Hi, here's the next one. Small fabricators and people with a home workshop keep cutting tube, bar and angle freehand with an angle grinder, and the ends come out crooked. I want a bench stand that turns the grinder they already own into a small chop saw: clamp the work, push down, get a clean cut. No motor of its own. Plan on 20,000 a year. It should leave the factory at about 50 dollars.

It has to take 100 to 125 mm discs and grinders of 1.5 to 2.5 kg. Their side-handle holes are M6, M8 or M10, in gear heads 60 to 85 mm wide. On most, the spindle sits about 12 mm ahead of those holes, and the disc runs 45 to 60 mm to the side of them. Any of those discs should come right through the work, and a 125 should part a 25 mm bar. It should hold stock up to 80 mm wide with at least 1,000 N, and cut at any angle from square to 45°. Let go and the grinder must come up by itself and stay up. Sparks should be kept off the user; the grinder's own guard stays on.

There's 260 x 200 mm of bench to stand on, though anything clear of the bench may stick out past that. People will fix it with M8 screws, and they'll also carry it about one-handed with the grinder on, so keep it under 4 kg bare. Expect abrasive dust, hot sparks and damp sheds. Someone will lean on it with 200 N at the bottom of the stroke, and a 20 N bump shouldn't bend whatever stops the sparks. We're an ordinary hand-tool maker: machining, presswork, welding, moulding and finishing around us, plus the usual foundries, spring makers and fastener stockists.

The designer's answer:

**What the cut asks for**

The disc must pass below the work, so the table needs a slot and room underneath. A 100 mm disc sets the length of the stroke and a 125 mm disc sets the height of the table. The worst load is 200 N on the handle at the bottom stop.

**Bringing the disc down**

1. *A hinged arm.* The alternative is a carriage on upright posts. It needs about 85 mm of travel, and with the load 110 mm from the posts and friction of 0.2 it jams unless its guides are over 2 × 0.2 × 110 = 44 mm long. That means some 130 mm of ground post standing in abrasive dust. One 10 mm pivot costs far less.

2. *Pivot 42 mm above the table, 49° of swing.* At the bottom the spindle is also 42 mm up, so the disc finishes its cut moving almost straight down. A 100 mm disc then reaches 8 mm below the table top and a 125 mm disc 20 mm. With a 40° swing the spindle would stop 60 mm up, and a 100 mm disc would hang 10 mm short.

3. *Table 30 mm above the bench.* This leaves nearly 10 mm under the 125 mm disc, and about 6 mm with the grinder set fully forward.

4. *Two solid stops in the pivot bracket.* Wedges under the arm's hub meet a 6 mm web between the bracket's cheeks. The grip's middle is 231 mm from the pivot and the contact about 18 mm, so 200 N becomes 200 × 231 / 18 ≈ 2.6 kN. A buttress backs the web on the side away from that push.

5. *Open bearings.* The pin is pressed into the arm and laid in half-round seats under two nylon caps. Their bolts have washers, as bare heads would press on the nylon two and a half times as hard. Seats, gap and cap threads are all machined from above in one set-up. The hub is 33.8 mm wide in a 34 mm gap, which keeps the disc in its plane.

**Bringing it back**

6. *An extension spring behind the pivot.* A torsion spring for the same 5.7 N m needs about 3.9 mm wire; six coils would take 23 of the 34 mm between the cheeks, which the hub needs for guidance. The extension spring has 2.6 mm wire, 20 mm outside diameter and 6.7 N/mm, with 35 N wound in. Arm up, it is stretched 8.1 mm: 90 N × 37 mm = 3.3 N m, against an estimated 1.9 N m from a 2.5 kg grinder and the arm. Arm down, it pulls 262 N.

7. *Small hooks on coned ends.* At 262 N a hook of 5 mm mean radius bends the wire to about 760 MPa before the curvature effect. A full loop of 8.7 mm radius would see 1,300 MPa.

**Holding any grinder**

8. *Two sliding fingers and two padded screws.* Each finger slides 20 mm along a slot in the arm and takes an M10 bolt; bushes adapt it to M8 and M6. The gap between fingers runs from 47 to 87 mm. On wide heads, and always with M6 bolts, the locking nut goes outside the finger. Two M10 screws with rubber pads then set the disc upright.

9. *A bracket that shifts 8 mm each way.* It brings the disc to the 23 mm wide slot and clear of the jaws. Two tongues in a milled guide keep it square.

**Holding the work**

10. *A short screw and a movable fence.* The screw covers 54 mm and the fence slides another 38 mm, so the vise opens to 92 mm. A screw doing all of it would push the knob 38 mm further out, and at full opening it already stands 71 mm past the base. The fence also turns 65° for mitres.

11. *M10 × 1.5 thread.* A hand torque of 3 N m gives roughly 3 / 0.002 m = 1,500 N, taking 2 mm as the effective radius with thread and tip friction. The lead angle is 3°, so it locks itself.

12. *A round thrust piece over a swivelling jaw.* The jaw lies flat on the work at any angle without being set.

**Iron below, aluminium above**

13. *Cast-iron base, 230 x 180 mm.* It takes sparks and hot offcuts. A solid 30 mm plate would weigh 8.9 kg; the hollow casting's 5 mm deck weighs about 1.5 kg before slots. Bench screws are needed: with the arm down, the grip is 34 mm ahead of the front feet's centres, and 200 N there would tip a loose stand. The M8 screws squeeze the rubber feet 0.6 mm until iron bears on the bench.

14. *Aluminium A380 arm.* The same shape in iron would weigh 2.6 times as much, and the spring would have to lift it.

15. *A spark guard on a 6 mm rod.* It slides, turns and travels with the arm. Its rim can be set about 13 mm clear of a 125 mm disc.

**Making 20,000 a year**

- Base: green-sand casting without cores, so wide slots and draft everywhere. The thick corner posts each need a riser on the sole, ground flush and hidden by the foot. Pads, guide, notches, nut channel and vise slot are milled.
- Arm, bracket, fingers, fence, block, thrust piece and jaw: pressure die casting, with draft and thin ribbed walls; threads and the closer holes are cut afterwards. Powder coated.
- Caps, spacers, bushes: moulded in glass-filled nylon. Guard: flame-retardant PC-ABS.
- Handle and knob: moulded over steel hexagons, which carry the torque.
- Pin and vise screw: cold headed and plated. Guard rod: cut, threaded and bent. Spring: coiled, plated and baked.
- Feet and pads: pressed rubber. Label: die-cut film.
- Bought: all other screws, nuts and washers, in standard sizes.

**Putting it together**

1. Press the feet into the base and screw down the block.
2. Lay the jaw in place, run the vise screw through the block, and drop the thrust piece over its tip. Fit the upright screw, washer and lock nut.
3. Fit the fence, then the bracket.
4. Press pin and adjusting nuts into the arm and stick on the label. Lay the arm in the bracket and bolt on the caps, with washers.
5. Hook on the spring.
6. Fit adjusting screws, pads, spacers, fingers and grinder bolts.
7. Fit handle, rod and guard. Store the M10 bolts in the base's front slot; the M6 set goes loose.

**Against the brief**

- Bench space: met, 230 x 180 mm of the 260 x 200 mm. M8 fixing: met, two 9 mm notches.
- Mass: met as drawn, about 3.4 kg against 4 kg. Carrying one-handed: not shown. With the grinder, 3.4 + 2.5 = 5.9 kg hangs from the grip, and its balance is still to be worked out.
- Discs right through: missed in part, being met only with the spindle 12 mm ahead of the holes and, for a 100 mm disc, a gear head's nose that reaches no more than about 30 mm past the spindle. That disc parts 20 mm wide work with the spindle 49 mm up, and a longer nose meets the 19 mm high fence first. If the spindle is in line with the holes, a 100 mm disc stops 4 mm short. Even with the spindle 42 mm up, it parts only 2√(50² − 42²) ≈ 54 mm of the 80 mm width, and that only with a nose of up to 42 − 19 = 23 mm. A 125 mm disc parts 80 mm wide work with the spindle √(62.5² − 40²) ≈ 48 mm up, so there the nose may reach only 48 − 19 = 29 mm. With the fingers fully forward, a 125 mm disc stays about 7 mm clear of the front end of its slot. In a slot 10 mm shorter it would touch, and touching iron can burst a disc. Fully forward, the spindle stops 39 mm up and the disc 62.5 − 39 = 23.5 mm below the table top, about 6 mm off the bench once the feet are squeezed. A table 5 mm lower would save about 0.2 kg of iron but leave only about 1 mm.
- 25 mm bar: met only if the gear head's nose reaches no more than 36 mm past its spindle, as the bar is parted with the spindle 61 mm up. A longer nose meets the bar first. Question to the buyer: are these limits on heads and 100 mm discs acceptable? A lower stop, with the table higher still and a longer slot to keep a 125 mm disc off bench and iron, would bring a 100 mm disc through where the spindle is in line with the holes. How much lower, higher and longer is still to be worked out. The limits on the nose stay, as the work itself lies under the gear head, so the box states them.
- Grinder fit: met, 47 to 87 mm for heads of 60 to 85 mm, all three threads, disc 45 to 60 mm out.
- Stock width: met for square cuts, 92 mm against 80 mm, but missed at 45°. There the vise opens only to about 55 mm, and to about 42 mm for a disc 45 mm out, as the fence then meets the foot of the shifted bracket. Screw or fence needs about (80 − 55) × √2 ≈ 35 mm more travel, and that foot must be cut back. Clamping force: about 1,500 N, to be tested.
- Square to 45°: missed in part. The fence turns far enough, but at 45° a 125 mm disc parts only about 20 mm square bar, not 25 mm, and that only with a nose of up to about 42 − 20 = 22 mm. Smaller discs part less. The vise must move forward, or the arm and disc slot back; how far is open.
- Rising by itself: met by calculation, to be tested with friction. With 2.5 kg the return is an estimated 7 to 9 N at the handle at the bottom of the stroke and about 6 N at the top. A running disc mustn't sink, and a spring hooked 4 mm looser would leave only about 2 N there.
- 200 N at the stop: web estimated at up to 120 MPa, to be tested.
- 20 N bump: to be tested. At the guard's far tip, 175 mm from the rod, it puts about 320 MPa on the core of the rod's thread.
- Sparks: missed. The guard covers only part of the disc, so the grinder's own guard matters. At the cut the disc runs away from the user, so sparks reach him or her off its top and front. Ours must grow until the two cover the disc all round above the work, perhaps on a thicker rod. Still to be worked out are how far round the usual grinder guards reach, whether they clear the fence and the work, how a longer rim clears them, the work and the table through the whole swing, and which rod then takes the 20 N bump.
- Dust, damp and hot sparks: to be tested, the sparks above all on the plastic guard. Iron and aluminium are painted or powder coated, and steel is plated.
- Cost: not costed. It must be priced against the 50 dollars before release. The hinge, open bearings, die castings and standard fasteners serve it.

Other weak spots: the fence screws are 29 mm apart, and the fence can still slip if the knob is forced with work at its tip. At 21 mm it would have about a quarter less hold. Loose work can burst the disc, so the hold must be tested with work at the tip, and the screws set further apart if it slips. The base's screw bosses and notch blocks are fed through thinner walls, so the first casting should be sectioned. With the arm down, the spring's axis runs about 9 mm from the arm's hub and the wedge behind it, but its radius is 10 mm, so it rubs on both. That wears the wire, so hub and wedge must be cut back there or the spring moved back.

The model below has neither the larger spark guard nor the lower stop, nor the changes to the vise and beside the spring. Guard, vise and spring clearance must be changed before its release.

design.py (build123d, millimetres) builds the pieces and their assembly, and ends with product, the parts list, where each made piece names the folder of its shop programs. Its other words: bodies: what moves as one, the first standing still; joins: how the copies of a body hold; joints: a tree, each at 0 in the pose drawn; after: joints that move first; holds_by: the pair that keeps a setting, or hand, or load; stops: copies that meet at the end of a range; couples: gears, screws, belts and cables; springs: their two ends; order: each copy with the way it comes from, and how far; show: about six seconds of the product at work; comes_out: pulls right out; beside: lies by the product; carries: the load of its use; yearly: how many are made in a year; spec: the ratings, loads, sizes and flows of such a product; turn: leaves its place by turning. Part 1 of 2:

FILE: design.py
"""Cut-off stand for a 100 to 125 mm angle grinder: iron base, sprung arm, mitre vise and spark guard."""
from math import acos, atan2, cos, degrees, dist, radians, sin, tan

from build123d import *


DRAFT = 2
LEAN = tan(radians(DRAFT))
SUB, FLIP = Mode.SUBTRACT, Rot(180, 0, 0)
FROM_LEFT, FROM_RIGHT = (Align.MIN, Align.CENTER), (Align.MAX, Align.CENTER)
FROM_BOTTOM, STANDING = (Align.CENTER, Align.MIN), (Align.CENTER, Align.CENTER, Align.MIN)

# ISO metric fasteners, by thread size
PITCH = {5: 0.8, 6: 1, 8: 1.25, 10: 1.5}
CLEAR = {5: 5.3, 6: 6.6, 8: 9, 10: 10.5}
FLATS = {5: 8, 6: 10, 8: 13, 10: 16}
HEX_HEAD = {5: 3.5, 6: 4, 8: 5.3, 10: 6.4}
NUT = {5: 4.7, 6: 5.2, 8: 6.8, 10: 8.4}
LOCK_NUT = {5: 6.2, 6: 7, 8: 9.2, 10: 11.4}
CAP_HEAD = {5: 8.5, 6: 10, 8: 13}
KEY = {5: 4, 6: 5, 8: 6}
WASHER, SQUARE_NUT = 1.6, 6.5

# Base
BASE_L, BASE_W, BASE_R = 230, 180, 9
SOLE, SKIRT, TABLE = 4, 8.5, 30  # heights above the bench
DECK, SKIRT_T = 5, 5
CEILING, SPLIT, PAD_TOP = TABLE - DECK, TABLE - 2.5, TABLE + 2
CORNER = 30
FOOT_X, FOOT_Y, FOOT_D = 106, 81, 17
STEM_D, STEM_L = 8, 6
VISE_Y, VISE_SLOT = 25, 9
CHANNEL_W, CHANNEL_H, CHANNEL_RIB, SOCKET_ROOM = 16.5, 4, 5, 20  # milled under the vise slot
TRACK_START, TRACK_END = -79, 88
TRACK = ((TRACK_START + TRACK_END) / 2, VISE_Y)
SLOTS = [(-56, 82, -26, 13), (TRACK_START + 2, TRACK_END - 2, VISE_Y, VISE_SLOT - 3), (-36, 80, 48.5, 7), (-59, 90, 68.5, 23)]  # as cast: from, to, y, width
GROOVE_X, GROOVE_L, GROOVE_W, GROOVE_PITCH = 22, 116, 4.5, 9.5
GROOVES = [-84.5 + i * GROOVE_PITCH for i in range(6)] + [-15 + i * GROOVE_PITCH for i in range(4)] + [38, 84.5]
NOTCH_Y, NOTCH_W, NOTCH_IN = -13, 20, 9
NOTCH_FLOOR, NOTCH_SLOT = 14, 9  # for M8 bench screws
NOTCH_SOLE, NOTCH_WALL = 0.6, 4  # the screws squeeze the feet by so much, until the iron under them bears on the bench
ARCH_Y, ARCH_W = 44, 32
PAD_START, PAD_END, PAD_Y, PAD_L = -113, -58, -48, 76
GUIDE_W = 21  # milled through that pad, square to the vise slot
BOSS_H = 7  # under the tapped holes

# Pivot
PIVOT_X, PIVOT_Y, PIVOT_H = -87.5, -43, 40
PIVOT_Z = PAD_TOP + PIVOT_H
PIN_D, PIN_L, PIN_PLAY, PIN_EDGE = 10, 59, 0.1, 0.6
KNURL_D, KNURL_L = 10.08, 24  # a knurled band that bites into the arm
FOOT_L, FOOT_W, FOOT_T = 61, 62, 5
TONGUE_L, TONGUE_T, TONGUE_H, TONGUE_PLAY = 34, 3, 1.6, 0.2  # two tongues in the base's guide keep the pivot square
CHEEK_L, CHEEK_GAP, CHEEK_DRAFT = 37.5, 34, 1.5
CHEEK_TOP = 13  # the metal over the hollow
BRACKET_SCREWS, BRACKET_SHIFT = (-19, 22), 8  # the rear screw stands clear of the hub and of the stretched spring
CAP_L, CAP_W, CAP_H, CAP_BOLT, CAP_SEAT = 35, 11.6, 8.5, 10, PIN_D + 0.1
CAP_Y = CHEEK_GAP / 2 + 7.1  # a socket passes between the bolts and the arm
WEB_T, WEB_DROP, WEB_DRAFT = 6, 16, 1  # the stop between the cheeks
BUTTRESS_L, BUTTRESS_T, BUTTRESS_H = 11, 3.5, 19  # behind it
EYE_TIP, EYE_X, EYE_L, EYE_W = -42.5, -34, 8.4, 5
SWING = 49  # on a spindle 12 ahead of the side-handle holes, a 100 mm disc goes 8 into the slot and a 125 mm disc stays nearly 10 off the bench

# Arm: the origin is on the pivot in the parting plane, z points to the smooth face
TILT, ARM_T, WALL = 31, 20, 3
HUB_W = CHEEK_GAP - 0.2
HUB_BACK = HUB_W - ARM_T
ARM_Y = PIVOT_Y - HUB_W / 2 + ARM_T
LEG_ANGLE, LEG_W, LEG_L, LEG_START = 70.5, 35.4, 56, 7
GRINDER = Rot(0, 0, TILT) * Pos(107, 47)  # midway between the holders, y along the grinder
EDGE_Y, TOP_Y, LOW_Y, SLOPE = -18.7, 110.5, -20.5, 28
BOSS_R, CORNER_R, RECESS_R = 12.2, 20.7, 10
APEX = TOP_Y + BOSS_R / sin(radians(SLOPE))
BOSSES = [(TOP_Y, 7, 3), (LOW_Y, 17, 12)]  # place, depth of the recess, height behind the parting
SEAT_T = 4  # under the nuts
SLOT_X, SLOT_L, SLOT_W, SLOT_SINK = 36.5, 20, 16.8, 3
RAIL_W, RAIL_Z = 21.5, 12
RIB, CROSS_RIB, POCKET_R = 2.2, (49, 19.5), 2.4  # the cross rib ends there, at the handle's nut
HOOK, LUG_T, HOOK_D = (-36, 22.5), 6, 4.5
HEELS = [(-1, 0, 19.3, 10.6, (11, 4)), (1, SWING, 20.2, 14.9, (12, 13.8))]  # side of the web, swing, depth of tip and of root, end of the back
HEEL_LAND = 1.6
ROD_AT = Pos(0, 68.5) * Rot(0, 0, TILT - SLOPE)
ROD_LUG_T, ROD_LUG_H, ROD_HOLE = 13, 16.5, 6.3
LOCK_Z, LOCK_SEAT, LOCK_L = 5.5, 11, 16  # the locking screw's nut lies in a pocket
LOCK_AT = ROD_AT * Pos(0, 0, LOCK_Z) * Rot(-90, 0, 0)
HANDLE_SEAT = GRINDER * Pos(0, APEX) * Rot(0, 0, SLOPE) * Pos(0, -116)
HANDLE_WALL, HANDLE_SEAT_L = 5.5, 44  # the rim is thicker under the handle
NUT_SLOT_W, NUT_SLOT_L = 14.2, 10.5  # two cheeks keep the handle's nut from turning
HANDLE_AT = HANDLE_SEAT * Rot(0, -DRAFT, 0) * Pos(0, 0, 9) * Rot(0, 90, 0)
LABEL_L, LABEL_W, LABEL_R, LABEL_T, LABEL_Y = 60, 21, 0.5, 0.2, 39

# Return spring
WIRE, SPRING_D, COILS = 2.6, 20, 13.25  # it pulls about 90 N with the arm up and 260 N with it down
SPRING_FREE, SPRING_TENSION = 57, 35  # between the hooks' wire centres; newtons wound in
HOOK_BORE = 7.5  # the end coils are coned down to small hooks, which are stressed a third less than full loops
SPRING_FOOT = (PIVOT_X + (EYE_TIP + EYE_X - EYE_L / 2) / 2, ARM_Y - LUG_T / 2, PAD_TOP - 2)
SPRING_HEAD = (PIVOT_X + HOOK[0], ARM_Y - LUG_T / 2, PIVOT_Z + HOOK[1] + 0.5)
SPRING_L = dist(SPRING_FOOT, SPRING_HEAD)

# Handle and grinder mount
HANDLE_L, FLANGE_R, NECK_R, BELLY_R, WAIST_R, LIP_R = 90, 23.5, 12, 16, 14.2, 16.8
STUD_L, STUD_IN, STUD_HOLE, COLLAR_R = 25, 9, 8.4, 10
HOLDER_SET = (-41, 32.5)
STUB_D, STUB_L = 19, RAIL_Z + 0.5  # the holder's stub passes through the spacer and is clamped on the arm metal to metal
SPACER_D, SPACER_H, SPACER_LIP, SPACER_T = 27, STUB_L - 0.1, 2.5, 2.4
HOLDER_D, HOLDER_T, HOLDER_EYE, HOLDER_TIP, HOLDER_THREAD = 30, 8, 56, 10, 21
BUSH_D, BUSH_L, BUSH_FLANGE_D, BUSH_FLANGE_T = 10.3, 5.5, 15, 1.5  # for M6 and M8 bolts in the holders' M10 eyes
ADJUSTERS = [(70, 40), (60, 21)]  # length, and how far it stands out of the smooth face
PAD_D, PAD_H, PAD_BORE, PAD_GRIP = 18, 9, 6, 9.6

# Spark guard
ROD_D, ROD_OUT, ROD_L = 6, 63, 192
ROD_THREAD, CRANK, CRANK_AT, CRANK_ANGLE, CRANK_R = 52, 10, 73, 30, 10
GUARD_T, GUARD_H, GUARD_R, GUARD_SWEEP = 2.4, 20, 94, 95
GUARD_BACK, GUARD_HUB, GUARD_BOSS, GUARD_SET = 54, 7, 10, ROD_L - 20.5
GUARD_RIBS = [(-14, 90), (-37, 90), (-62, 52)]  # angle and length, on the far side

# Vise
PLATE, FENCE_T = 4, 5
FENCE_X, FENCE_FACE, FENCE_H, FENCE_NEAR, FENCE_FAR, FENCE_R = -7.7, 13, 19, -58, 38, 44  # the rim carries the scale, clear of the washers
ARC_R, ARC_SWEEP, ARC_W = 29, 65, 8.4
THRUST_X, THRUST_R, THRUST_H, THRUST_FLAT = 71, 19, 15, 15
SPIGOT_R, THRUST_LIFT, THRUST_DRAFT, SADDLE_W = 11.5, 0.5, 1.5, 24
UPRIGHT_X, UPRIGHT_SINK = -4.5, 8.5
THRUST_TOP = PLATE + THRUST_H
THRUST_SEAT, THRUST_SPLIT = THRUST_TOP - UPRIGHT_SINK, THRUST_TOP - 1.5
JAW_SET, JAW_FACE, JAW_H, JAW_NEAR, JAW_FAR, JAW_R = 28, -23.3, 18, -21, 40.5, 20
JAW_BACK, MITRE = 14.7, 45  # from square to a full mitre the jaw's back stays under the thrust piece, clear of the block
BLOCK_X, BLOCK_L, BLOCK_W, BLOCK_H, BLOCK_R, BLOCK_SCREW, BLOCK_FLOOR = 106, 50, 16, 9, 10, 17, 3
SCREW_Z = PAD_TOP + BLOCK_H
SCREW_L, SCREW_THREAD = 90, 85
SCREW_BLANK, SCREW_FLATS, SCREW_HEAD = 9.03, 12, 4  # the M10 rolling blank and its head, inside the knob
TIP_X, COLLAR_D, COLLAR_L, NECK_D, NECK_L = 6.5, 8.2, 4, 5.5, 5  # the plain collar passes through the block's thread
KNOB_R, KNOB_H, KNOB_HUB, KNOB_ON, LOBES = 21, 13.5, 8.5, 83, 10
M10_BOLTS = [(57, -26), (76.5, -26)]  # their nuts hold them in the base's slot until a grinder is fitted
M6_BOLTS = [(-92, 100), (-75, 100)]  # on the bench


def top_edges(part):
    return part.edges().group_by(Axis.Z)[-1]


def bottom_edges(part):
    return part.edges().group_by(Axis.Z)[0]


def corners_at(sketch, *points):
    return [sketch.vertices().sort_by_distance((*point, 0))[0] for point in points]


def level(z):
    return Plane.XY.offset(z)


def round_corners(radius):
    """Rounds the outside corners of the sketch; a negative radius rounds the inside ones."""
    offset(amount=-radius)
    offset(amount=radius)


def blend_roots(part, z, radius):
    """Fillets the roots of all that stands on a plate whose top is at z."""
    plate = part.faces().filter_by(Plane.XY).filter_by_position(Axis.Z, z - 0.01, z + 0.01)[0]
    fillet([edge for wire in plate.inner_wires() for edge in wire.edges()], radius)


def drafted(amount, angle=DRAFT, edge=0, mode=Mode.ADD):
    """Extrudes the last sketch along z, narrowing by the draft angle; edge rounds its far end."""
    way, solids = Axis.Z if amount > 0 else -Axis.Z, []
    for prism in extrude(amount=amount, mode=Mode.PRIVATE).solids():
        start, *sides, _ = prism.faces().sort_by(way)
        prism = prism.draft(sides, Plane(start.center(), z_dir=way.direction), angle)
        solids.append(prism.fillet(edge, prism.faces().sort_by(way)[-1].edges()) if edge else prism)
    add(solids, mode=mode)


BASE_HOLES = [(PIVOT_X + x, PIVOT_Y) for x in BRACKET_SCREWS] + [(BLOCK_X, VISE_Y + s * BLOCK_SCREW) for s in (-1, 1)]
FEET = [(i * FOOT_X, j * FOOT_Y) for i in (-1, 1) for j in (-1, 1)]
NOTCHES = [Rot(0, 0, turn) * Pos(BASE_L / 2, NOTCH_Y) for turn in (0, 180)]


def make_base(stock=0):
    """With stock: the casting, before its pads, guide, notches, channel and vise slot are milled."""
    with BuildPart() as base:
        with BuildSketch(level(SPLIT)) as plan:
            RectangleRounded(BASE_L, BASE_W, BASE_R)
        drafted(TABLE - SPLIT, 3, 1.5)
        with BuildSketch(level(SPLIT)):
            add(plan.sketch_local)
        drafted(SOLE - SPLIT, 1.2)
        with BuildSketch() as hollow:
            Rectangle(BASE_L - 2 * SKIRT_T, BASE_W - 2 * SKIRT_T)
            with Locations(FEET):
                Rectangle(2 * STEM_D, 2 * STEM_D, mode=SUB)
            with Locations(NOTCHES):
                Rectangle(2 * (NOTCH_IN + NOTCH_WALL) + NOTCH_W, NOTCH_W + 2 * NOTCH_WALL, mode=SUB)
            fillet(hollow.vertices(), 5.5)
        drafted(CEILING, edge=2.5, mode=SUB)
        with BuildSketch(level(CEILING + 1)):  # a channel that keeps the square nuts from turning
            with Locations(TRACK):
                RectangleRounded(TRACK_END - TRACK_START, CHANNEL_W + 2 * CHANNEL_RIB, 3)
        drafted(-CHANNEL_H - 1, 3)
        with BuildSketch(level(CEILING - stock)):
            with Locations(TRACK):
                Rectangle(TRACK_END - TRACK_START + 2, CHANNEL_W - 2 * stock)
                if not stock:
                    with Locations((THRUST_X + UPRIGHT_X - TRACK[0], 0)):
                        Circle(SOCKET_ROOM / 2)
        extrude(amount=-CHANNEL_H, taper=-3 if stock else 0, mode=SUB)
        with BuildSketch(level(CEILING + 1)):  # screw bosses
            with Locations(BASE_HOLES):
                RectangleRounded(12, 20, 3)
        drafted(-BOSS_H - 1, 3)
        for plane, count, width in ((Plane.XZ, 1, BASE_L - 2 * CORNER), (Plane.YZ, 2, ARCH_W)):
            with BuildSketch(plane):
                with GridLocations(2 * ARCH_Y, 1, count, 1):
                    Trapezoid(width + SOLE, SKIRT, 65, align=FROM_BOTTOM)
            extrude(amount=BASE_L, both=True, mode=SUB)
        with BuildSketch(level(SOLE)):
            with Locations(NOTCHES), Locations((-0.6, 0)):
                RectangleRounded(NOTCH_IN + NOTCH_W / 2 + NOTCH_WALL - 1, NOTCH_W + 2 * NOTCH_WALL - 1, 5, align=FROM_RIGHT)
        drafted(NOTCH_SOLE - SOLE, 3)
        with BuildSketch(level(NOTCH_SOLE)):
            with Locations(NOTCHES):
                SlotCenterToCenter(2 * NOTCH_IN, NOTCH_SLOT + 4)
        drafted(SKIRT - NOTCH_SOLE, 3, mode=SUB)
        with BuildSketch(level(TABLE - 1)):
            for start, end in ((PAD_START, PIVOT_X - GUIDE_W / 2 + 2), (PIVOT_X + GUIDE_W / 2 - 2, PAD_END)):
                with Locations(((start + end) / 2, PAD_Y)):
                    RectangleRounded(end - start, PAD_L, 4)
            with Locations((BLOCK_X - 0.5, VISE_Y)):
                RectangleRounded(BLOCK_W - 1, BLOCK_L + 2, 3)
        drafted(PAD_TOP + stock - TABLE + 1, 3)
        for end, flare in ((TABLE, -10), (CEILING - 2.5, -3)):
            with BuildSketch(level(SPLIT)):
                for start, stop, y, width in SLOTS:
                    with Locations(((start + stop) / 2, y)):
                        SlotOverall(stop - start, width)
            drafted(end - SPLIT, flare, mode=SUB)
        with BuildSketch(level(TABLE)):
            with Locations([(GROOVE_X, y) for y in GROOVES]):
                SlotOverall(GROOVE_L, GROOVE_W)
        drafted(-1, 35, mode=SUB)
        with BuildSketch(level(TABLE)):
            with Locations((PIVOT_X, PAD_Y)):
                RectangleRounded(11, PAD_L, 2)
        drafted(-1, 10, mode=SUB)
        if not stock:
            with Locations((PIVOT_X, PAD_Y, TABLE)):
                Box(GUIDE_W, PAD_L + 2, PAD_TOP - TABLE, align=STANDING, mode=SUB)
            for width, floor in ((NOTCH_W, NOTCH_FLOOR), (NOTCH_SLOT, 0)):
                with BuildSketch(level(floor)):
                    with Locations(NOTCHES):
                        SlotCenterToCenter(2 * NOTCH_IN, width)
                extrude(amount=TABLE, mode=SUB)
            with BuildSketch(level(CEILING)):
                with Locations(TRACK):
                    SlotOverall(TRACK_END - TRACK_START, VISE_SLOT)
            extrude(amount=DECK, mode=SUB)
            with Locations([(x, y, PAD_TOP) for x, y in BASE_HOLES]):
                Hole(3)
            with Locations([Pos(x, y, SOLE) * FLIP for x, y in FEET]):
                Hole(STEM_D / 2, STEM_L + 1)
    return base.part


def make_foot():
    with BuildPart() as foot:
        with BuildSketch(level(SOLE)):
            Circle(FOOT_D / 2)
        drafted(-SOLE, 3, 1)
        with BuildSketch(level(SOLE)):  # squeezed into the base
            Circle(STEM_D / 2 + 0.25)
        drafted(STEM_L, 1, 1)
    return foot.part


CAP_BOLTS = [(i * CAP_BOLT, j * CAP_Y) for i in (-1, 1) for j in (-1, 1)]


def make_bracket(stock=0):
    """With stock: the casting, before the gap and the pin's seats are milled."""
    inner = CHEEK_GAP / 2 - 0.2 - PIVOT_H * tan(radians(CHEEK_DRAFT))
    cheeks, parting = GridLocations(1, FOOT_W / 2 + inner, 1, 2).locations, ARM_Y - PIVOT_Y
    with BuildPart() as bracket:
        Box(2 * FOOT_L, 2 * FOOT_W, FOOT_T, align=STANDING)
        with BuildSketch():
            with Locations(cheeks):
                RectangleRounded(CHEEK_L, FOOT_W / 2 - inner + 0.4, 2.5)
        drafted(PIVOT_H, CHEEK_DRAFT)
        with BuildSketch(level(PIVOT_H - WEB_DROP)):
            flank = [(WEB_T / 2 + abs(y - parting) * LEAN, y) for y in (-CHEEK_GAP / 2 - 1, parting, CHEEK_GAP / 2 + 1)]
            Polygon(*flank, *[(-x, y) for x, y in flank[::-1]], align=None)  # waisted to the heels' draft, so that they bear over their width
        drafted(WEB_DROP - PIVOT_H + 1, -WEB_DRAFT)
        blend_roots(bracket, FOOT_T, 1.8)
        with BuildSketch() as plan:
            Rectangle(FOOT_L, FOOT_W)
            Polygon((-FOOT_L / 2, 11), (EYE_TIP - 2, 0), (-FOOT_L / 2, -11), align=None)
            fillet(plan.vertices(), 4)
        drafted(PIVOT_H, CHEEK_DRAFT, mode=Mode.INTERSECT)
        for z, length, width in ((FOOT_T - 1, BUTTRESS_L, BUTTRESS_T), (BUTTRESS_H, WEB_T / 2 + 1, BUTTRESS_T - 1)):
            with BuildSketch(level(z)):
                Rectangle(length, width, align=FROM_RIGHT)
        loft(ruled=True)
        with BuildSketch():
            with GridLocations(GUIDE_W - TONGUE_PLAY - TONGUE_T, 1, 2, 1):
                RectangleRounded(TONGUE_T, TONGUE_L, 1)
        drafted(-TONGUE_H)
        for length, width, height in ((CHEEK_L - 6, 8.4, PIVOT_H - CHEEK_TOP), (9, 8, PIVOT_H - 8)):
            with BuildSketch():
                with Locations(cheeks):
                    RectangleRounded(length, width, 2.5)
            drafted(height, edge=1, mode=SUB)
        with BuildSketch():
            with Locations([(x, 0) for x in BRACKET_SCREWS]):
                SlotOverall(27, CLEAR[6], rotation=90)
            with Locations((EYE_X, 0)):
                SlotOverall(EYE_L, EYE_W)
        drafted(FOOT_T, -3, mode=SUB)
        with Locations((0, 0, PIVOT_H)):
            Cylinder(PIN_D / 2 - stock, FOOT_W, rotation=(90, 0, 0), mode=SUB)
            if not stock:
                Box(FOOT_L, CHEEK_GAP, 2 * WEB_DROP, mode=SUB)
                with Locations(CAP_BOLTS):
                    Hole(3, CHEEK_TOP + 2)
    return bracket.part


def make_cap():
    with BuildPart() as cap:
        with BuildSketch():
            RectangleRounded(CAP_L, CAP_W, 1.5)
        drafted(CAP_H, 1, 0.6)
        Cylinder(CAP_SEAT / 2, CAP_W, rotation=(90, 0, 0), mode=SUB)
        with BuildSketch():
            with GridLocations(2 * CAP_BOLT, 1, 2, 1):
                Circle(CLEAR[6] / 2)
        drafted(CAP_H, 1, mode=SUB)
    return cap.part


def make_pivot_pin():
    with BuildPart() as pin:
        Cylinder((PIN_D - PIN_PLAY) / 2, PIN_L)
        chamfer(pin.edges().filter_by(GeomType.CIRCLE), PIN_EDGE)
        Cylinder(KNURL_D / 2, KNURL_L)
    return pin.part


def make_spring():
    with BuildPart() as spring:
        with BuildSketch():
            Circle(SPRING_D / 2)
            Circle(SPRING_D / 2 - WIRE, mode=SUB)
        extrude(amount=SPRING_L)
    return spring.part


LEG = Rot(0, 0, LEG_ANGLE)
ARM_SLOTS = [GRINDER * Pos(s * SLOT_X, 0) for s in (-1, 1)]


def leg_outline(length):
    with BuildSketch() as leg:
        with Locations((LEG_START, 0)):
            Circle(LEG_W / 2)
            Rectangle(length - LEG_START, LEG_W, align=FROM_LEFT)
    return LEG * leg.sketch


def arm_outline():
    half = (APEX - EDGE_Y) * tan(radians(SLOPE))
    with BuildSketch() as head:
        Polygon((-half, EDGE_Y), (half, EDGE_Y), (0, APEX), align=None)
        fillet(head.vertices().group_by(Axis.Y)[0], CORNER_R)
        fillet(head.vertices().sort_by(Axis.Y)[-1], BOSS_R)
        with Locations((0, LOW_Y)):
            Circle(BOSS_R)
    leg = leg_outline(85)
    with BuildSketch() as outline:
        add([GRINDER * head.sketch, leg])
        round_corners(-1.5)
    return outline.sketch

def arm_pockets():
    """The room between the ribs, as it opens at the back of the hub."""
    outline = arm_outline()
    with BuildSketch() as pockets:
        add(outline)
        offset(amount=HUB_BACK * LEAN - WALL)
        Circle(PIN_D / 2 + 3, mode=SUB)
        with Locations(LEG):
            Rectangle(LEG_W, 8, mode=SUB, align=FROM_RIGHT)
        with Locations(LEG * Pos(LEG_L + 2, 0), LEG * Pos(LEG_L / 2 + 2, 0)):
            Rectangle(RIB, 2 * LEG_W, mode=SUB)
        with Locations(LEG):
            Rectangle(LEG_L + 2, RIB, align=FROM_LEFT, mode=SUB)
        with Locations(HANDLE_SEAT):
            RectangleRounded(2 * (HANDLE_WALL - HUB_BACK * LEAN), HANDLE_SEAT_L, 2, mode=SUB)
            RectangleRounded(2 * (HANDLE_WALL + NUT[8]), NUT_SLOT_W + 2 * RIB, 1, mode=SUB)
        with Locations(GRINDER):
            with Locations(CROSS_RIB):
                Rectangle(APEX, RIB, align=FROM_RIGHT, mode=SUB)
            with Locations((0, LOW_Y)):
                Rectangle(RIB, TOP_Y - LOW_Y, align=FROM_BOTTOM, mode=SUB)
            with Locations((0, TOP_Y), (0, LOW_Y)):
                Circle(BOSS_R, mode=SUB)
        round_corners(POCKET_R)
    return pockets.sketch

def heel_outline(side, swing, tip, root, back):
    """A wedge under the hub, whose face lies flat on one side of the bracket's web at that swing."""
    top, end = [Vector(WEB_T / 2 + (depth - WEB_DROP) * tan(radians(WEB_DRAFT)), -depth) for depth in (root, tip)]
    points = [(0, -PIN_D / 2), top + (-3, 1.6), top, end, end + (HEEL_LAND, 0), (back[0], -back[1])]
    with BuildSketch() as heel:
        Polygon(*[(side * x, y) for x, y, _ in map(Vector, points)][::side], align=None)
        fillet(corners_at(heel, (side * top.X, top.Y)), 1.5)
    return Rot(0, 0, swing) * heel.sketch


def make_arm(raw=False):
    """raw: the casting, before it is drilled."""
    outline, leg, pockets = arm_outline(), leg_outline(LEG_L), arm_pockets()
    heels = [heel_outline(*heel) for heel in HEELS]
    with BuildPart() as arm:
        with BuildSketch():
            add(outline)
        drafted(ARM_T, edge=0.7)
        with BuildSketch():
            add(leg)
        drafted(-HUB_BACK)
        with BuildSketch(LEG * Plane.XZ):
            Polygon((LEG_L / 2, -HUB_BACK), (LEG_L, -HUB_BACK), (LEG_L, 0), align=None)
        extrude(amount=LEG_W, both=True, mode=SUB)
        for heel in heels:
            for height in (ARM_T - 2, 2 - HUB_BACK):
                with BuildSketch():
                    add(heel)
                drafted(height)
        with BuildSketch() as lug:
            Polygon((-44, 22.3), (-38.5, 16), (-20, 22.5), (-12, 10), (0, 48.8), align=None)
            fillet(corners_at(lug, (-44, 22.3), (-38.5, 16)), 4)
            fillet(corners_at(lug, (-20, 22.5)), 7)
        drafted(LUG_T, edge=0.7)
        with BuildSketch(Plane(ROD_AT)):
            Polygon((-6.8, ROD_LUG_H), (-6.8, -3), (-1, -7), (8, -7), (8, ROD_LUG_H), align=None)
        drafted(ROD_LUG_T, edge=0.7)
        with BuildSketch(Plane(ROD_AT)):
            with Locations((0, LOCK_SEAT + 0.1)):
                Rectangle(FLATS[5] + 0.5, LOCK_NUT[5] + 0.6, align=(Align.CENTER, Align.MAX))
        drafted(LOCK_Z + 5, 0.6, mode=SUB)
        with BuildSketch(level(-HUB_BACK)):
            add(pockets)
        drafted(HUB_W - WALL, edge=1, mode=SUB)
        with BuildSketch(Plane(HANDLE_SEAT)):
            with Locations((-HANDLE_WALL - NUT_SLOT_L / 2, 0)):
                Rectangle(NUT_SLOT_L, NUT_SLOT_W)
        drafted(ARM_T - WALL, mode=SUB)
        with BuildSketch(level(ARM_T - 1)):
            with Locations(ARM_SLOTS):
                SlotCenterToCenter(SLOT_L, RAIL_W)
        drafted(RAIL_Z - ARM_T + 1, 3)
        for width, start, end in ((SLOT_W, ARM_T, ARM_T - SLOT_SINK), (CLEAR[8], ARM_T - SLOT_SINK, RAIL_Z)):
            with BuildSketch(level(start)):
                with Locations(ARM_SLOTS):
                    SlotCenterToCenter(SLOT_L, width)
            drafted(end - start, 3, mode=SUB)
        for y, recess, height in BOSSES:
            boss, seat = Plane(GRINDER * Pos(0, y)), ARM_T - recess - SEAT_T
            with BuildSketch(boss):
                Circle(BOSS_R)
            drafted(-height)
            with BuildSketch(boss.offset(ARM_T)):
                Circle(RECESS_R)
            drafted(-recess, mode=SUB)
            with BuildSketch(boss.offset(seat)):  # this keeps the nut from turning
                RegularPolygon(FLATS[10] / 2 - 0.04, 6, major_radius=False)
            drafted(-seat - height, -0.6, mode=SUB)
            with BuildSketch(boss.offset(seat)):
                Circle(CLEAR[10] / 2)
            drafted(SEAT_T, -3, mode=SUB)
        if not raw:
            for place, d in ((Pos(), PIN_D), (Pos(*HOOK), HOOK_D), (ROD_AT, ROD_HOLE)):
                with Locations(place):
                    Cylinder(d / 2, 2 * HUB_W, mode=SUB)
            with Locations(LOCK_AT * Pos(0, 0, ROD_LUG_H / 2)):
                Cylinder(CLEAR[5] / 2, ROD_LUG_H, mode=SUB)
            with Locations(HANDLE_AT):
                Cylinder(STUD_HOLE / 2, 3 * HANDLE_WALL, mode=SUB)
    return arm.part


def make_label():
    with BuildPart() as label:
        with BuildSketch():
            RectangleRounded(LABEL_L, LABEL_W, LABEL_R)
        extrude(amount=LABEL_T)
    return label.part


def handle_insert():
    """A bolt, and a nut that stands out of the grip's foot, so that the arm is clamped between steel faces."""
    return Pos(0, 0, STUD_IN) * make_hex_bolt(8, STUD_L) + make_nut(8)


def make_handle():
    insert, floor = handle_insert(), STUD_IN + HEX_HEAD[8] + 2
    throat, waist = (NECK_R - 1, 8.3), (WAIST_R, HANDLE_L - 7)
    with BuildSketch() as section:
        with BuildLine():
            Polyline((0, 1), (COLLAR_R, 1), (COLLAR_R + 0.2, 6), (COLLAR_R + 2, 6), (FLANGE_R - 3, 2.6), (FLANGE_R, 2.4), (FLANGE_R, 5.6), throat)
            ThreePointArc(throat, (BELLY_R, 55), waist)
            Polyline(waist, (LIP_R, HANDLE_L - 2), (LIP_R, HANDLE_L), (0, HANDLE_L), (0, 1))
        make_face()
        fillet(section.vertices().group_by(Axis.X)[-1], 1.2)
        fillet(corners_at(section, throat, waist), 4)
        fillet(corners_at(section, (LIP_R, HANDLE_L - 2), (LIP_R, HANDLE_L)), 1)
        Polygon((0, floor), (9.4, floor), (11.9, 40), (12.4, HANDLE_L), (0, HANDLE_L), align=None, mode=SUB)
    with BuildPart() as handle:
        revolve(Plane.XZ * section.sketch, Axis.Z)
        add(insert, mode=SUB)
    return handle.part


def make_spacer():
    with BuildPart() as spacer:
        with BuildSketch(level(SPACER_H)):
            Circle(SPACER_D / 2)
            Circle(STUB_D / 2, mode=SUB)
        drafted(-SPACER_H - SPACER_LIP, 1)
        with BuildSketch(level(SPACER_H)):
            Circle(SPACER_D / 2 - SPACER_T)
        drafted(SPACER_T - SPACER_H, 1, mode=SUB)
        with BuildSketch(level(-SPACER_LIP)):  # two lips straddle the arm's rail
            Rectangle(2 * SPACER_D, RAIL_W + 0.1)
        drafted(SPACER_LIP, 3, mode=SUB)
    return spacer.part


def make_holder(raw=False):
    """The finger points along z, its ribs face +x. raw: the casting, before it is drilled."""
    shoulder = Vector(HOLDER_TIP, 0).rotate(Axis.Z, 3) + (0, HOLDER_EYE)
    root = shoulder.X + shoulder.Y * tan(radians(3))
    with BuildPart() as holder:
        with BuildSketch():
            Rectangle(HOLDER_T, HOLDER_D)
        drafted(HOLDER_EYE + HOLDER_TIP + 1, 1)
        with BuildSketch(Plane.YZ):
            with BuildLine():
                Polyline((-shoulder.X, shoulder.Y), (-root, 0), (root, 0), shoulder)
                ThreePointArc(shoulder, (0, HOLDER_EYE + HOLDER_TIP), (-shoulder.X, shoulder.Y))
            make_face()
        extrude(amount=HOLDER_D, both=True, mode=Mode.INTERSECT)
        for y, depth in ((-9.5, 9), (0, 12), (9.5, 9)):
            for z, length, width in ((0, depth, 3.6), (HOLDER_EYE - 12, 1, 2)):
                with BuildSketch(level(z)):
                    with Locations((0, y)):
                        Rectangle(length, width, align=FROM_LEFT)
            loft(ruled=True)
        for radius, height, edge in ((HOLDER_D / 2, 5, 1), (7.4, HOLDER_THREAD - STUB_L + 9, 3), (STUB_D / 2 + 0.2, -STUB_L, 0)):
            with BuildSketch():
                Circle(radius)
            drafted(height, 1.5, edge)
        if not raw:
            with Locations(Pos(0, 0, -STUB_L) * FLIP):
                CounterBoreHole(3.4, 4, HOLDER_THREAD, HOLDER_THREAD + 4)
            # for the bolt in the grinder's side-handle hole: M10 as it is, M8 and M6 in a bush; the bolt's nut locks it at any depth
            with Locations((0, 0, HOLDER_EYE)):
                Cylinder(CLEAR[10] / 2, HOLDER_D, rotation=(0, 90, 0), mode=SUB)
    return holder.part


def make_bush(d):
    """Its flange stands on z = 0."""
    with BuildPart() as bush:
        for diameter, height in ((BUSH_FLANGE_D, BUSH_FLANGE_T), (BUSH_D, -BUSH_L)):
            with BuildSketch():
                Circle(diameter / 2)
            drafted(height, 0.6)
        with BuildSketch(level(-BUSH_L)):
            Circle(d / 2 + 0.15)
        drafted(BUSH_L + BUSH_FLANGE_T, 0.6, mode=SUB)
    return bush.part


def make_pad():
    with BuildPart() as pad:
        with BuildSketch():
            Circle(PAD_D / 2)
        drafted(PAD_H, 10)
        with Locations((0, 0, PAD_H)):
            Hole(PAD_GRIP / 2, PAD_BORE)
    return pad.part


def make_guard_rod():
    """It runs along z from its plain end, and is cranked toward +y."""
    start = CRANK_AT + CRANK_R * tan(radians(CRANK_ANGLE / 2))
    with BuildPart() as rod:
        with BuildLine(Plane.YZ):
            FilletPolyline((0, 0), (0, start), (CRANK, start + CRANK / tan(radians(CRANK_ANGLE))), (CRANK, ROD_L), radius=CRANK_R)
        with BuildSketch():
            Circle(ROD_D / 2)
        sweep()
        chamfer(top_edges(rod) + bottom_edges(rod), 0.5)
    return rod.part


def make_guard():
    centre = Vector(GUARD_BACK, GUARD_HUB - GUARD_R)
    tip = centre + Vector(0, GUARD_R).rotate(Axis.Z, -GUARD_SWEEP)
    with BuildPart() as guard:
        with BuildSketch() as wall:
            with BuildLine():
                Polyline((GUARD_BACK, GUARD_HUB), (0, GUARD_HUB), (-5, -2), (14, -47), (60, -58), tip - (21, 7), tip)
                RadiusArc(tip, (GUARD_BACK, GUARD_HUB), -GUARD_R)
            make_face()
        drafted(GUARD_T, 1)
        with BuildSketch():  # the rim
            add(wall.sketch)
            with Locations(centre):
                Circle(GUARD_R - GUARD_T, mode=SUB)
                Rectangle(2 * GUARD_BACK, 2 * (GUARD_R - GUARD_T), align=FROM_RIGHT, mode=SUB)
        drafted(GUARD_H, 1)
        for height in (GUARD_H, -GUARD_BOSS):
            with BuildSketch():
                Circle(GUARD_HUB - 0.2)
            drafted(height, 1)
        for angle, reach in GUARD_RIBS:
            for z, length, width in ((0, reach, 2), (0.5 - GUARD_BOSS, 2 * GUARD_HUB, 1.4)):
                with BuildSketch(level(z)):
                    with Locations(Rot(0, 0, angle)):
                        Rectangle(length, width, align=FROM_LEFT)
            loft(ruled=True)
        with BuildSketch(level(-GUARD_BOSS)):
            Circle(ROD_D / 2 + 0.45)
        drafted(GUARD_BOSS + GUARD_H, 0.6, mode=SUB)
    return guard.part


def jaw_wall(face, back, near, far, height, gussets):
    """An upright wall about x = face, and gussets (y, depth) on its back, which is the +x (1) or -x (-1) side."""
    with BuildPart() as wall:
        with BuildSketch():
            with Locations((face, (near + far) / 2)):
                RectangleRounded(2 * PLATE, far - near, 1.2)
        drafted(height, 1.5, 0.6)
        for y, depth in gussets:
            for z, length, width in ((0, depth, 4), (height - 0.6, 0.7 * depth, 3)):
                with BuildSketch(level(z)):
                    with Locations((face + back * length / 2, y)):
                        Rectangle(length, width)
            loft(ruled=True)
    return wall.part


def make_fence():
    heel = Vector(0, FENCE_R).rotate(Axis.Z, 95)
    rim = Vector(-(FENCE_R ** 2 - FENCE_FAR ** 2) ** 0.5, FENCE_FAR)
    with BuildPart() as fence:
        with BuildSketch() as plan:
            with BuildLine():
                Polyline(heel, (-34, -13), (-8, -13), (FENCE_FACE - 3, FENCE_NEAR + 1), (FENCE_FACE + 2, FENCE_NEAR + 1), (FENCE_FACE + 2, FENCE_FAR), rim)
                RadiusArc(rim, heel, -FENCE_R)
            make_face()
            fillet(corners_at(plan, (heel.X, heel.Y), (-34, -13), (rim.X, rim.Y)), 5)
        drafted(FENCE_T, edge=0.7)
        add(jaw_wall(FENCE_FACE, -1, FENCE_NEAR, FENCE_FAR + 0.5, FENCE_H, [(-32, 14), (32, 14)]))
        split(bisect_by=Plane.YZ.offset(FENCE_FACE), keep=Keep.BOTTOM)
        with BuildSketch():
            Circle(ARC_W / 2)
            with BuildLine(mode=Mode.PRIVATE):
                path = CenterArc((0, 0), ARC_R, 180, -ARC_SWEEP)
            SlotArc(path, ARC_W)
        drafted(FENCE_T, -3, mode=SUB)
        with BuildSketch(level(FENCE_T)):  # a tick every 5 degrees, read against the far edge of the vise slot
            for angle in range(0, MITRE + 1, 5):
                with Locations(Rot(0, 0, -angle) * Pos(1.5 - FENCE_R, VISE_SLOT / 2)):
                    Rectangle(3 if angle % 15 else 5, 0.7, align=FROM_LEFT)
        drafted(-0.3, 15, mode=SUB)
    return fence.part


def make_jaw():
    ends = [Vector(JAW_FACE + 3, JAW_NEAR + 0.5), Vector(JAW_FACE + 3, JAW_FAR - 1)]
    flat = degrees(acos(JAW_BACK / JAW_R))
    corners = [Vector(JAW_R, 0).rotate(Axis.Z, angle) for angle in (-MITRE - flat, flat)]
    back = [Vector(JAW_BACK, 0).rotate(Axis.Z, angle) for angle in (-MITRE, 0)]
    with BuildPart() as jaw:
        with BuildSketch() as plan:
            with BuildLine():
                Polyline(back[1], corners[1], ends[1], ends[1] - (5, 0), ends[0] - (5, 0), ends[0], corners[0], back[0])
                RadiusArc(back[0], back[1], -JAW_BACK)
            make_face()
            fillet(corners_at(plan, *[(corner.X, corner.Y) for corner in corners]), 5)
        drafted(PLATE, edge=0.7)
        add(jaw_wall(JAW_FACE, 1, JAW_NEAR, JAW_FAR, JAW_H, [(-17, 9), (17, 9)]))
        split(bisect_by=Plane.YZ.offset(JAW_FACE))
        with BuildSketch():  # a saddle bears on the thrust piece over its whole height, so that the ring only draws the jaw back
            with Locations((-THRUST_R - 0.5, 0)):
                RectangleRounded(5, SADDLE_W, 1.2)
        drafted(JAW_H - 1, 1.5)
        with BuildSketch(level(PLATE)):
            Circle(THRUST_R + 0.05 - (THRUST_SPLIT - PLATE) * tan(radians(THRUST_DRAFT)))
        drafted(JAW_H, -THRUST_DRAFT, mode=SUB)
        with BuildSketch():
            Circle(SPIGOT_R + 0.2)
        drafted(PLATE, -3, mode=SUB)
    return jaw.part


def screw_seat():
    """The slot, open below, by which the thrust piece hangs over the vise screw's collar and neck."""
    with BuildPart() as seat:
        for start, end, width in ((TIP_X + 0.1, TIP_X + COLLAR_L + 0.2, COLLAR_D + 0.3), (TIP_X + 2, THRUST_FLAT, NECK_D + 0.2)):
            roof = SCREW_Z - TABLE + width / 2 + 0.8
            with BuildSketch(level(roof)):
                with Locations((start, 0)):
                    Rectangle(end - start, width, align=FROM_LEFT)
            drafted(-roof, -1.2)
    return seat.part


def make_thrust_piece(raw=False):
    """raw: the casting, before it is tapped."""
    with BuildPart() as thrust:
        for end, edge in ((THRUST_TOP, 0.8), (PLATE + THRUST_LIFT, 0)):
            with BuildSketch(level(THRUST_SPLIT)):
                Circle(THRUST_R)
                split(bisect_by=Plane.YZ.offset(THRUST_FLAT), keep=Keep.BOTTOM)
            drafted(end - THRUST_SPLIT, THRUST_DRAFT, edge)
        with BuildSketch(level(PLATE + THRUST_LIFT)):
            Circle(SPIGOT_R)
        drafted(-PLATE - THRUST_LIFT, 3)
        add(screw_seat(), mode=SUB)
        with BuildSketch():
            Circle(THRUST_R - WALL)
            split(bisect_by=Plane.YZ.offset(THRUST_FLAT - WALL), keep=Keep.BOTTOM)
            with Locations((UPRIGHT_X, 0)):
                Circle(8.6, mode=SUB)
            Rectangle(2 * THRUST_R, 14, mode=SUB)
            round_corners(1.8)
        drafted(THRUST_TOP - WALL, mode=SUB)
        with BuildSketch(level(THRUST_SEAT)):
            with Locations((UPRIGHT_X, 0)):
                Circle(CAP_HEAD[8] / 2 + 0.3)
        drafted(UPRIGHT_SINK, -DRAFT, mode=SUB)
        if not raw:
            with Locations((UPRIGHT_X, 0, THRUST_SEAT)):
                Hole(4, THRUST_SEAT)
    return thrust.part


def make_screw_block(raw=False):
    """raw: the casting, before it is tapped."""
    with BuildPart() as block:
        with BuildSketch():
            RectangleRounded(BLOCK_W, BLOCK_L, 2)
        drafted(BLOCK_H + BLOCK_R + 1, 1.5)
        with BuildSketch(Plane.YZ):
            Rectangle(BLOCK_L, BLOCK_H, align=FROM_BOTTOM)
            with Locations((0, BLOCK_H)):
                Circle(BLOCK_R)
        extrude(amount=BLOCK_W, both=True, mode=Mode.INTERSECT)
        for radius, depth in ((5.3, BLOCK_H), (CLEAR[6] / 2, -BLOCK_FLOOR)):
            with BuildSketch(level(BLOCK_FLOOR)):
                with GridLocations(1, 2 * BLOCK_SCREW, 1, 2):
                    Circle(radius)
            drafted(depth, -3, mode=SUB)
        if not raw:
            with Locations((0, 0, BLOCK_H)):
                Cylinder(5, BLOCK_W, rotation=(0, 90, 0), mode=SUB)
    return block.part


def make_vise_screw():
    """M10 x 1.5, along z from its tip; the knob drives its hexagon head."""
    neck = COLLAR_L + NECK_L
    with BuildPart() as screw:
        with BuildSketch(Plane.XZ):
            Polygon((0, 0), (COLLAR_D / 2 - 0.4, 0), (COLLAR_D / 2, 0.4), (COLLAR_D / 2, COLLAR_L), (NECK_D / 2, COLLAR_L), (NECK_D / 2, neck),
                    (COLLAR_D / 2, neck), (5, neck + 0.9), (5, SCREW_THREAD), (SCREW_BLANK / 2, SCREW_THREAD), (SCREW_BLANK / 2, SCREW_L), (0, SCREW_L), align=None)
        revolve(axis=Axis.Z)
        with BuildSketch(level(SCREW_L)):
            RegularPolygon(SCREW_FLATS / 2, 6, major_radius=False)
        extrude(amount=SCREW_HEAD)
    return screw.part


def make_knob():
    screw = Pos(0, 0, -KNOB_ON) * make_vise_screw()
    with BuildPart() as knob:
        with BuildSketch() as plan:
            Circle(KNOB_R)
            with PolarLocations(KNOB_R + 6.5, LOBES, 180 / LOBES):
                Circle(8, mode=SUB)
            fillet(plan.vertices(), 2)
        drafted(KNOB_H)
        with BuildSketch(Plane.XZ):
            with BuildLine():
                Polyline((0, KNOB_H), (0, 0), (KNOB_R + 1, 0), (KNOB_R + 1, KNOB_H - 4))
                TangentArc((0, KNOB_H), (KNOB_R + 1, KNOB_H - 4), tangent=(1, 0))
            make_face()
        revolve(axis=Axis.Z, mode=Mode.INTERSECT)
        with BuildSketch():
            Circle(KNOB_R - 4)
            Circle(KNOB_HUB, mode=SUB)
            with PolarLocations(0, LOBES // 2):
                Rectangle(KNOB_R, 1.6, align=FROM_LEFT, mode=SUB)
        drafted(KNOB_H - 4.5, 1, mode=SUB)
        add(screw, mode=SUB)
    return knob.part


def hexagon(flats, height):
    with BuildPart() as head:
        Cylinder(flats * 0.58, height, align=STANDING)
        chamfer(head.edges().filter_by(GeomType.CIRCLE), flats * 0.075)
        with BuildSketch():
            RegularPolygon(flats / 2, 6, major_radius=False)
        extrude(amount=height, mode=Mode.INTERSECT)
    return head.part


def shank(d, length):
    with BuildPart() as rod:
        Cylinder(d / 2, length, align=(Align.CENTER, Align.CENTER, Align.MAX))
        chamfer(bottom_edges(rod), 0.6)
    return rod.part


def make_hex_bolt(d, length):
    with BuildPart() as bolt:
        add([shank(d, length), hexagon(FLATS[d], HEX_HEAD[d])])
    return bolt.part


def make_socket_screw(d, length):
    with BuildPart() as screw:
        Cylinder(CAP_HEAD[d] / 2, d, align=STANDING)
        chamfer(top_edges(screw), d / 12)
        add(shank(d, length))
        with BuildSketch(Plane.XY.offset(d)):
            RegularPolygon(KEY[d] / 2, 6, major_radius=False)
        extrude(amount=-0.55 * d, mode=SUB)
    return screw.part


def make_set_screw(length):
    with BuildPart() as screw:
        add(shank(10, length))
        with BuildSketch():
            RegularPolygon(2.5, 6, major_radius=False)
        extrude(amount=-6, mode=SUB)
    return screw.part


def make_nut(d):
    with BuildPart() as nut:
        add(hexagon(FLATS[d], NUT[d]))
        Hole(d / 2)
    return nut.part


def make_lock_nut(d):
    with BuildPart() as nut:
        add(hexagon(FLATS[d], NUT[d]))
        with Locations((0, 0, NUT[d])):
            Cone(0.47 * FLATS[d], 0.4 * FLATS[d], LOCK_NUT[d] - NUT[d], align=STANDING)
        Hole(d / 2)
    return nut.part


def make_square_nut():
    with BuildPart() as nut:
        Box(FLATS[8], FLATS[8], SQUARE_NUT, align=STANDING)
        Hole(4)
    return nut.part


def make_washer(d):
    with BuildPart() as washer:
        Cylinder(d, WASHER, align=STANDING)
        Hole(d / 2 + 0.2)
    return washer.part


BRACKET = Pos(PIVOT_X, PIVOT_Y, PAD_TOP)

ARM = Pos(PIVOT_X, ARM_Y, PIVOT_Z) * Rot(90, 0, 0)
HANDLE = ARM * HANDLE_AT
HOLDERS = [ARM * GRINDER * Pos(x, 0) for x in HOLDER_SET]
FINGERS = [place * Pos(0, 0, RAIL_Z - STUB_L) * FLIP * Rot(0, 0, turn) for place, turn in zip(HOLDERS, (180, 0))]
EYE_T = HOLDER_T - 2 * (HOLDER_EYE - BUSH_FLANGE_D / 2) * tan(radians(1))
EYES = [finger * Pos(EYE_T / 2, 0, HOLDER_EYE) * Rot(0, 90, 0) for finger in FINGERS]
SPARES = [Pos(x, y, HEX_HEAD[6]) * FLIP for x, y in M6_BOLTS]
AXES = [ARM * GRINDER * Pos(0, y) for y, _, _ in BOSSES]
ROD = ARM * ROD_AT * Pos(0, 0, ROD_OUT) * Rot(0, 180, 0)
GUARD = ROD * Pos(0, CRANK, GUARD_SET) * Rot(0, 180, 0) * Rot(0, 0, -6)
GUARD_SEATS = [GUARD * Pos(0, 0, GUARD_H), GUARD * Pos(0, 0, -GUARD_BOSS) * FLIP]

SPRING = Pos(SPRING_FOOT) * Rot(0, degrees(atan2(SPRING_HEAD[0] - SPRING_FOOT[0], SPRING_HEAD[2] - SPRING_FOOT[2])), 0)
FENCE_SCREWS = [Pos(FENCE_X - x, VISE_Y) for x in (0, ARC_R)]
UPRIGHT = Pos(THRUST_X + UPRIGHT_X, VISE_Y)
VISE_SCREW = Pos(THRUST_X + TIP_X, VISE_Y, SCREW_Z) * Rot(0, 90, 0)
SLIDE_PLAY = 0.2  # between the washer and the milled channel, set by the lock nut

if __name__ == "__main__":
    foot, cap, spacer, holder, pad = make_foot(), make_cap(), make_spacer(), make_holder(), make_pad()
    assembly = Compound(children=[
        Pos() * make_base(),  # Base-1
        *[Pos(x, y) * foot for x, y in FEET],  # Foot
        BRACKET * make_bracket(),  # Bracket-1
        *[Pos(x, y, PAD_TOP + FOOT_T) * make_washer(6) for x, y in BASE_HOLES[:2]],  # Bracket washer
        *[Pos(x, y, PAD_TOP + FOOT_T + WASHER) * make_socket_screw(6, 16) for x, y in BASE_HOLES[:2]],  # Bracket screw
        *[BRACKET * Pos(0, y, PIVOT_H) * cap for y in (-CAP_Y, CAP_Y)],  # Cap
        *[BRACKET * Pos(x, y, PIVOT_H + CAP_H) * make_washer(6) for x, y in CAP_BOLTS],  # Cap washer
        *[BRACKET * Pos(x, y, PIVOT_H + CAP_H + WASHER) * make_hex_bolt(6, 20) for x, y in CAP_BOLTS],  # Cap bolt
        BRACKET * Pos(0, 0, PIVOT_H) * Rot(90, 0, 0) * make_pivot_pin(),  # Pivot pin-1
        SPRING * make_spring(),  # Spring-1
        ARM * make_arm(),  # Arm-1
        ARM * GRINDER * Pos(0, LABEL_Y, ARM_T) * make_label(),  # Label-1
        HANDLE * make_handle(),  # Handle-1
        HANDLE * Pos(0, 0, STUD_IN) * make_hex_bolt(8, STUD_L),  # Handle stud-1
        HANDLE * make_nut(8),  # Handle collar-1
        HANDLE * Pos(0, 0, -HANDLE_WALL * cos(radians(DRAFT))) * FLIP * make_lock_nut(8),  # Handle nut-1
        *[place * Pos(0, 0, RAIL_Z) * FLIP * spacer for place in HOLDERS],  # Spacer
        *[finger * holder for finger in FINGERS],  # Holder
        *[place * Pos(0, 0, ARM_T - SLOT_SINK) * make_washer(8) for place in HOLDERS],  # Holder washer
        *[place * Pos(0, 0, ARM_T - SLOT_SINK + WASHER) * make_socket_screw(8, 25) for place in HOLDERS],  # Holder screw
        *[eye * make_bush(8) for eye in EYES],  # M8 bush
        *[eye * Pos(0, 0, BUSH_FLANGE_T) * make_hex_bolt(8, 25) for eye in EYES],  # M8 grinder bolt
        *[eye * Pos(0, 0, -EYE_T) * FLIP * make_nut(8) for eye in EYES],  # M8 grinder nut
        *[axis * Pos(0, 0, ARM_T - boss[1] - SEAT_T) * FLIP * make_lock_nut(10) for axis, boss in zip(AXES, BOSSES)],  # Adjusting nut
        AXES[0] * Pos(0, 0, ARM_T + ADJUSTERS[0][1]) * make_set_screw(ADJUSTERS[0][0]),  # Upper adjusting screw-1
        AXES[1] * Pos(0, 0, ARM_T + ADJUSTERS[1][1]) * make_set_screw(ADJUSTERS[1][0]),  # Lower adjusting screw-1
        *[axis * Pos(0, 0, ARM_T + out - length + PAD_BORE - PAD_H) * pad for axis, (length, out) in zip(AXES, ADJUSTERS)],  # Pad
        ROD * make_guard_rod(),  # Guard rod-1
        ARM * LOCK_AT * Pos(0, 0, ROD_D / 2 + LOCK_L) * make_socket_screw(5, LOCK_L),  # Rod screw-1
        ARM * LOCK_AT * Pos(0, 0, LOCK_SEAT) * FLIP * Rot(0, 0, 30) * make_lock_nut(5),  # Rod nut-1
        GUARD * make_guard(),  # Guard-1
        *[place * make_washer(6) for place in GUARD_SEATS],  # Guard washer
        GUARD_SEATS[0] * Pos(0, 0, WASHER) * make_nut(6),  # Guard nut-1
        GUARD_SEATS[1] * Pos(0, 0, WASHER) * make_lock_nut(6),  # Guard lock nut-1
        Pos(FENCE_X, VISE_Y, TABLE) * make_fence(),  # Fence-1
        *[place * Pos(0, 0, TABLE + FENCE_T) * make_washer(8) for place in FENCE_SCREWS],  # Fence washer
        *[place * Pos(0, 0, TABLE + FENCE_T + WASHER) * make_socket_screw(8, 20) for place in FENCE_SCREWS],  # Fence screw
        *[place * Pos(0, 0, CEILING - SQUARE_NUT) * make_square_nut() for place in FENCE_SCREWS],  # Square nut
        Pos(BLOCK_X, VISE_Y, PAD_TOP) * make_screw_block(),  # Screw block-1
        *[Pos(x, y, PAD_TOP + BLOCK_FLOOR) * make_socket_screw(6, 16) for x, y in BASE_HOLES[2:]],  # Block screw
        VISE_SCREW * make_vise_screw(),  # Vise screw-1
        VISE_SCREW * Pos(0, 0, KNOB_ON) * make_knob(),  # Knob-1
        Pos(THRUST_X, VISE_Y, TABLE) * make_thrust_piece(),  # Thrust piece-1
        Pos(THRUST_X, VISE_Y, TABLE) * Rot(0, 0, JAW_SET) * make_jaw(),  # Jaw-1
        UPRIGHT * Pos(0, 0, TABLE + THRUST_SEAT) * make_socket_screw(8, 30),  # Jaw screw-1
        UPRIGHT * Pos(0, 0, CEILING - SLIDE_PLAY - WASHER) * make_washer(8),  # Jaw washer-1
        UPRIGHT * Pos(0, 0, CEILING - SLIDE_PLAY - WASHER) * FLIP * make_lock_nut(8),  # Jaw nut-1
        *[Pos(x, y, CEILING) * FLIP * make_hex_bolt(10, 30) for x, y in M10_BOLTS],  # Grinder bolt
        *[Pos(x, y, TABLE) * make_nut(10) for x, y in M10_BOLTS],  # Grinder nut
        *[place * make_hex_bolt(6, 25) for place in SPARES],  # M6 grinder bolt
        *[place * Pos(0, 0, -BUSH_FLANGE_T) * make_bush(6) for place in SPARES],  # M6 bush
        *[place * Pos(0, 0, -BUSH_FLANGE_T - BUSH_L) * FLIP * make_nut(6) for place in SPARES],  # M6 grinder nut
    ])

GREY, ZINC, BLACK = "#9aa6b6 paint", "zinc steel", "black plastic"
UP, DOWN, FRONT, BACK, RIGHT = [0, 0, 1], [0, 0, -1], [0, -1, 0], [0, 1, 0], [1, 0, 0]
ALONG_SLOTS, ALONG_HANDLE = [cos(radians(TILT)), 0, sin(radians(TILT))], list(Plane(HANDLE).z_dir)
VISE_OPEN, VISE_SHUT = -12, THRUST_X + JAW_FACE - FENCE_X - FENCE_FACE
TURNS = 360 / PITCH[10]  # degrees of the knob for a millimetre
GUARD_UP = {"guard.turn": -70, "guard.slide": 18}
SQUARE = {**GUARD_UP, "swivel": -JAW_SET}


def made(name, material, finish, **more):
    return {name: {"folder": name.lower().replace(" ", "_"), "material": material, "finish": finish, **more}}


def copies(name, count):
    return [f"{name}-{i + 1}" for i in range(count)]


def put(names, way, travel):
    return {"put": names if isinstance(names, list) else [names], "from": way, "travel": travel}


def thread(male, d, start, end):
    return [{"male": male, "d": d, "pitch": PITCH[d], "from": start, "to": end}]


product = {
    "name": "Angle grinder cut-off stand",
    "yearly": 20000,
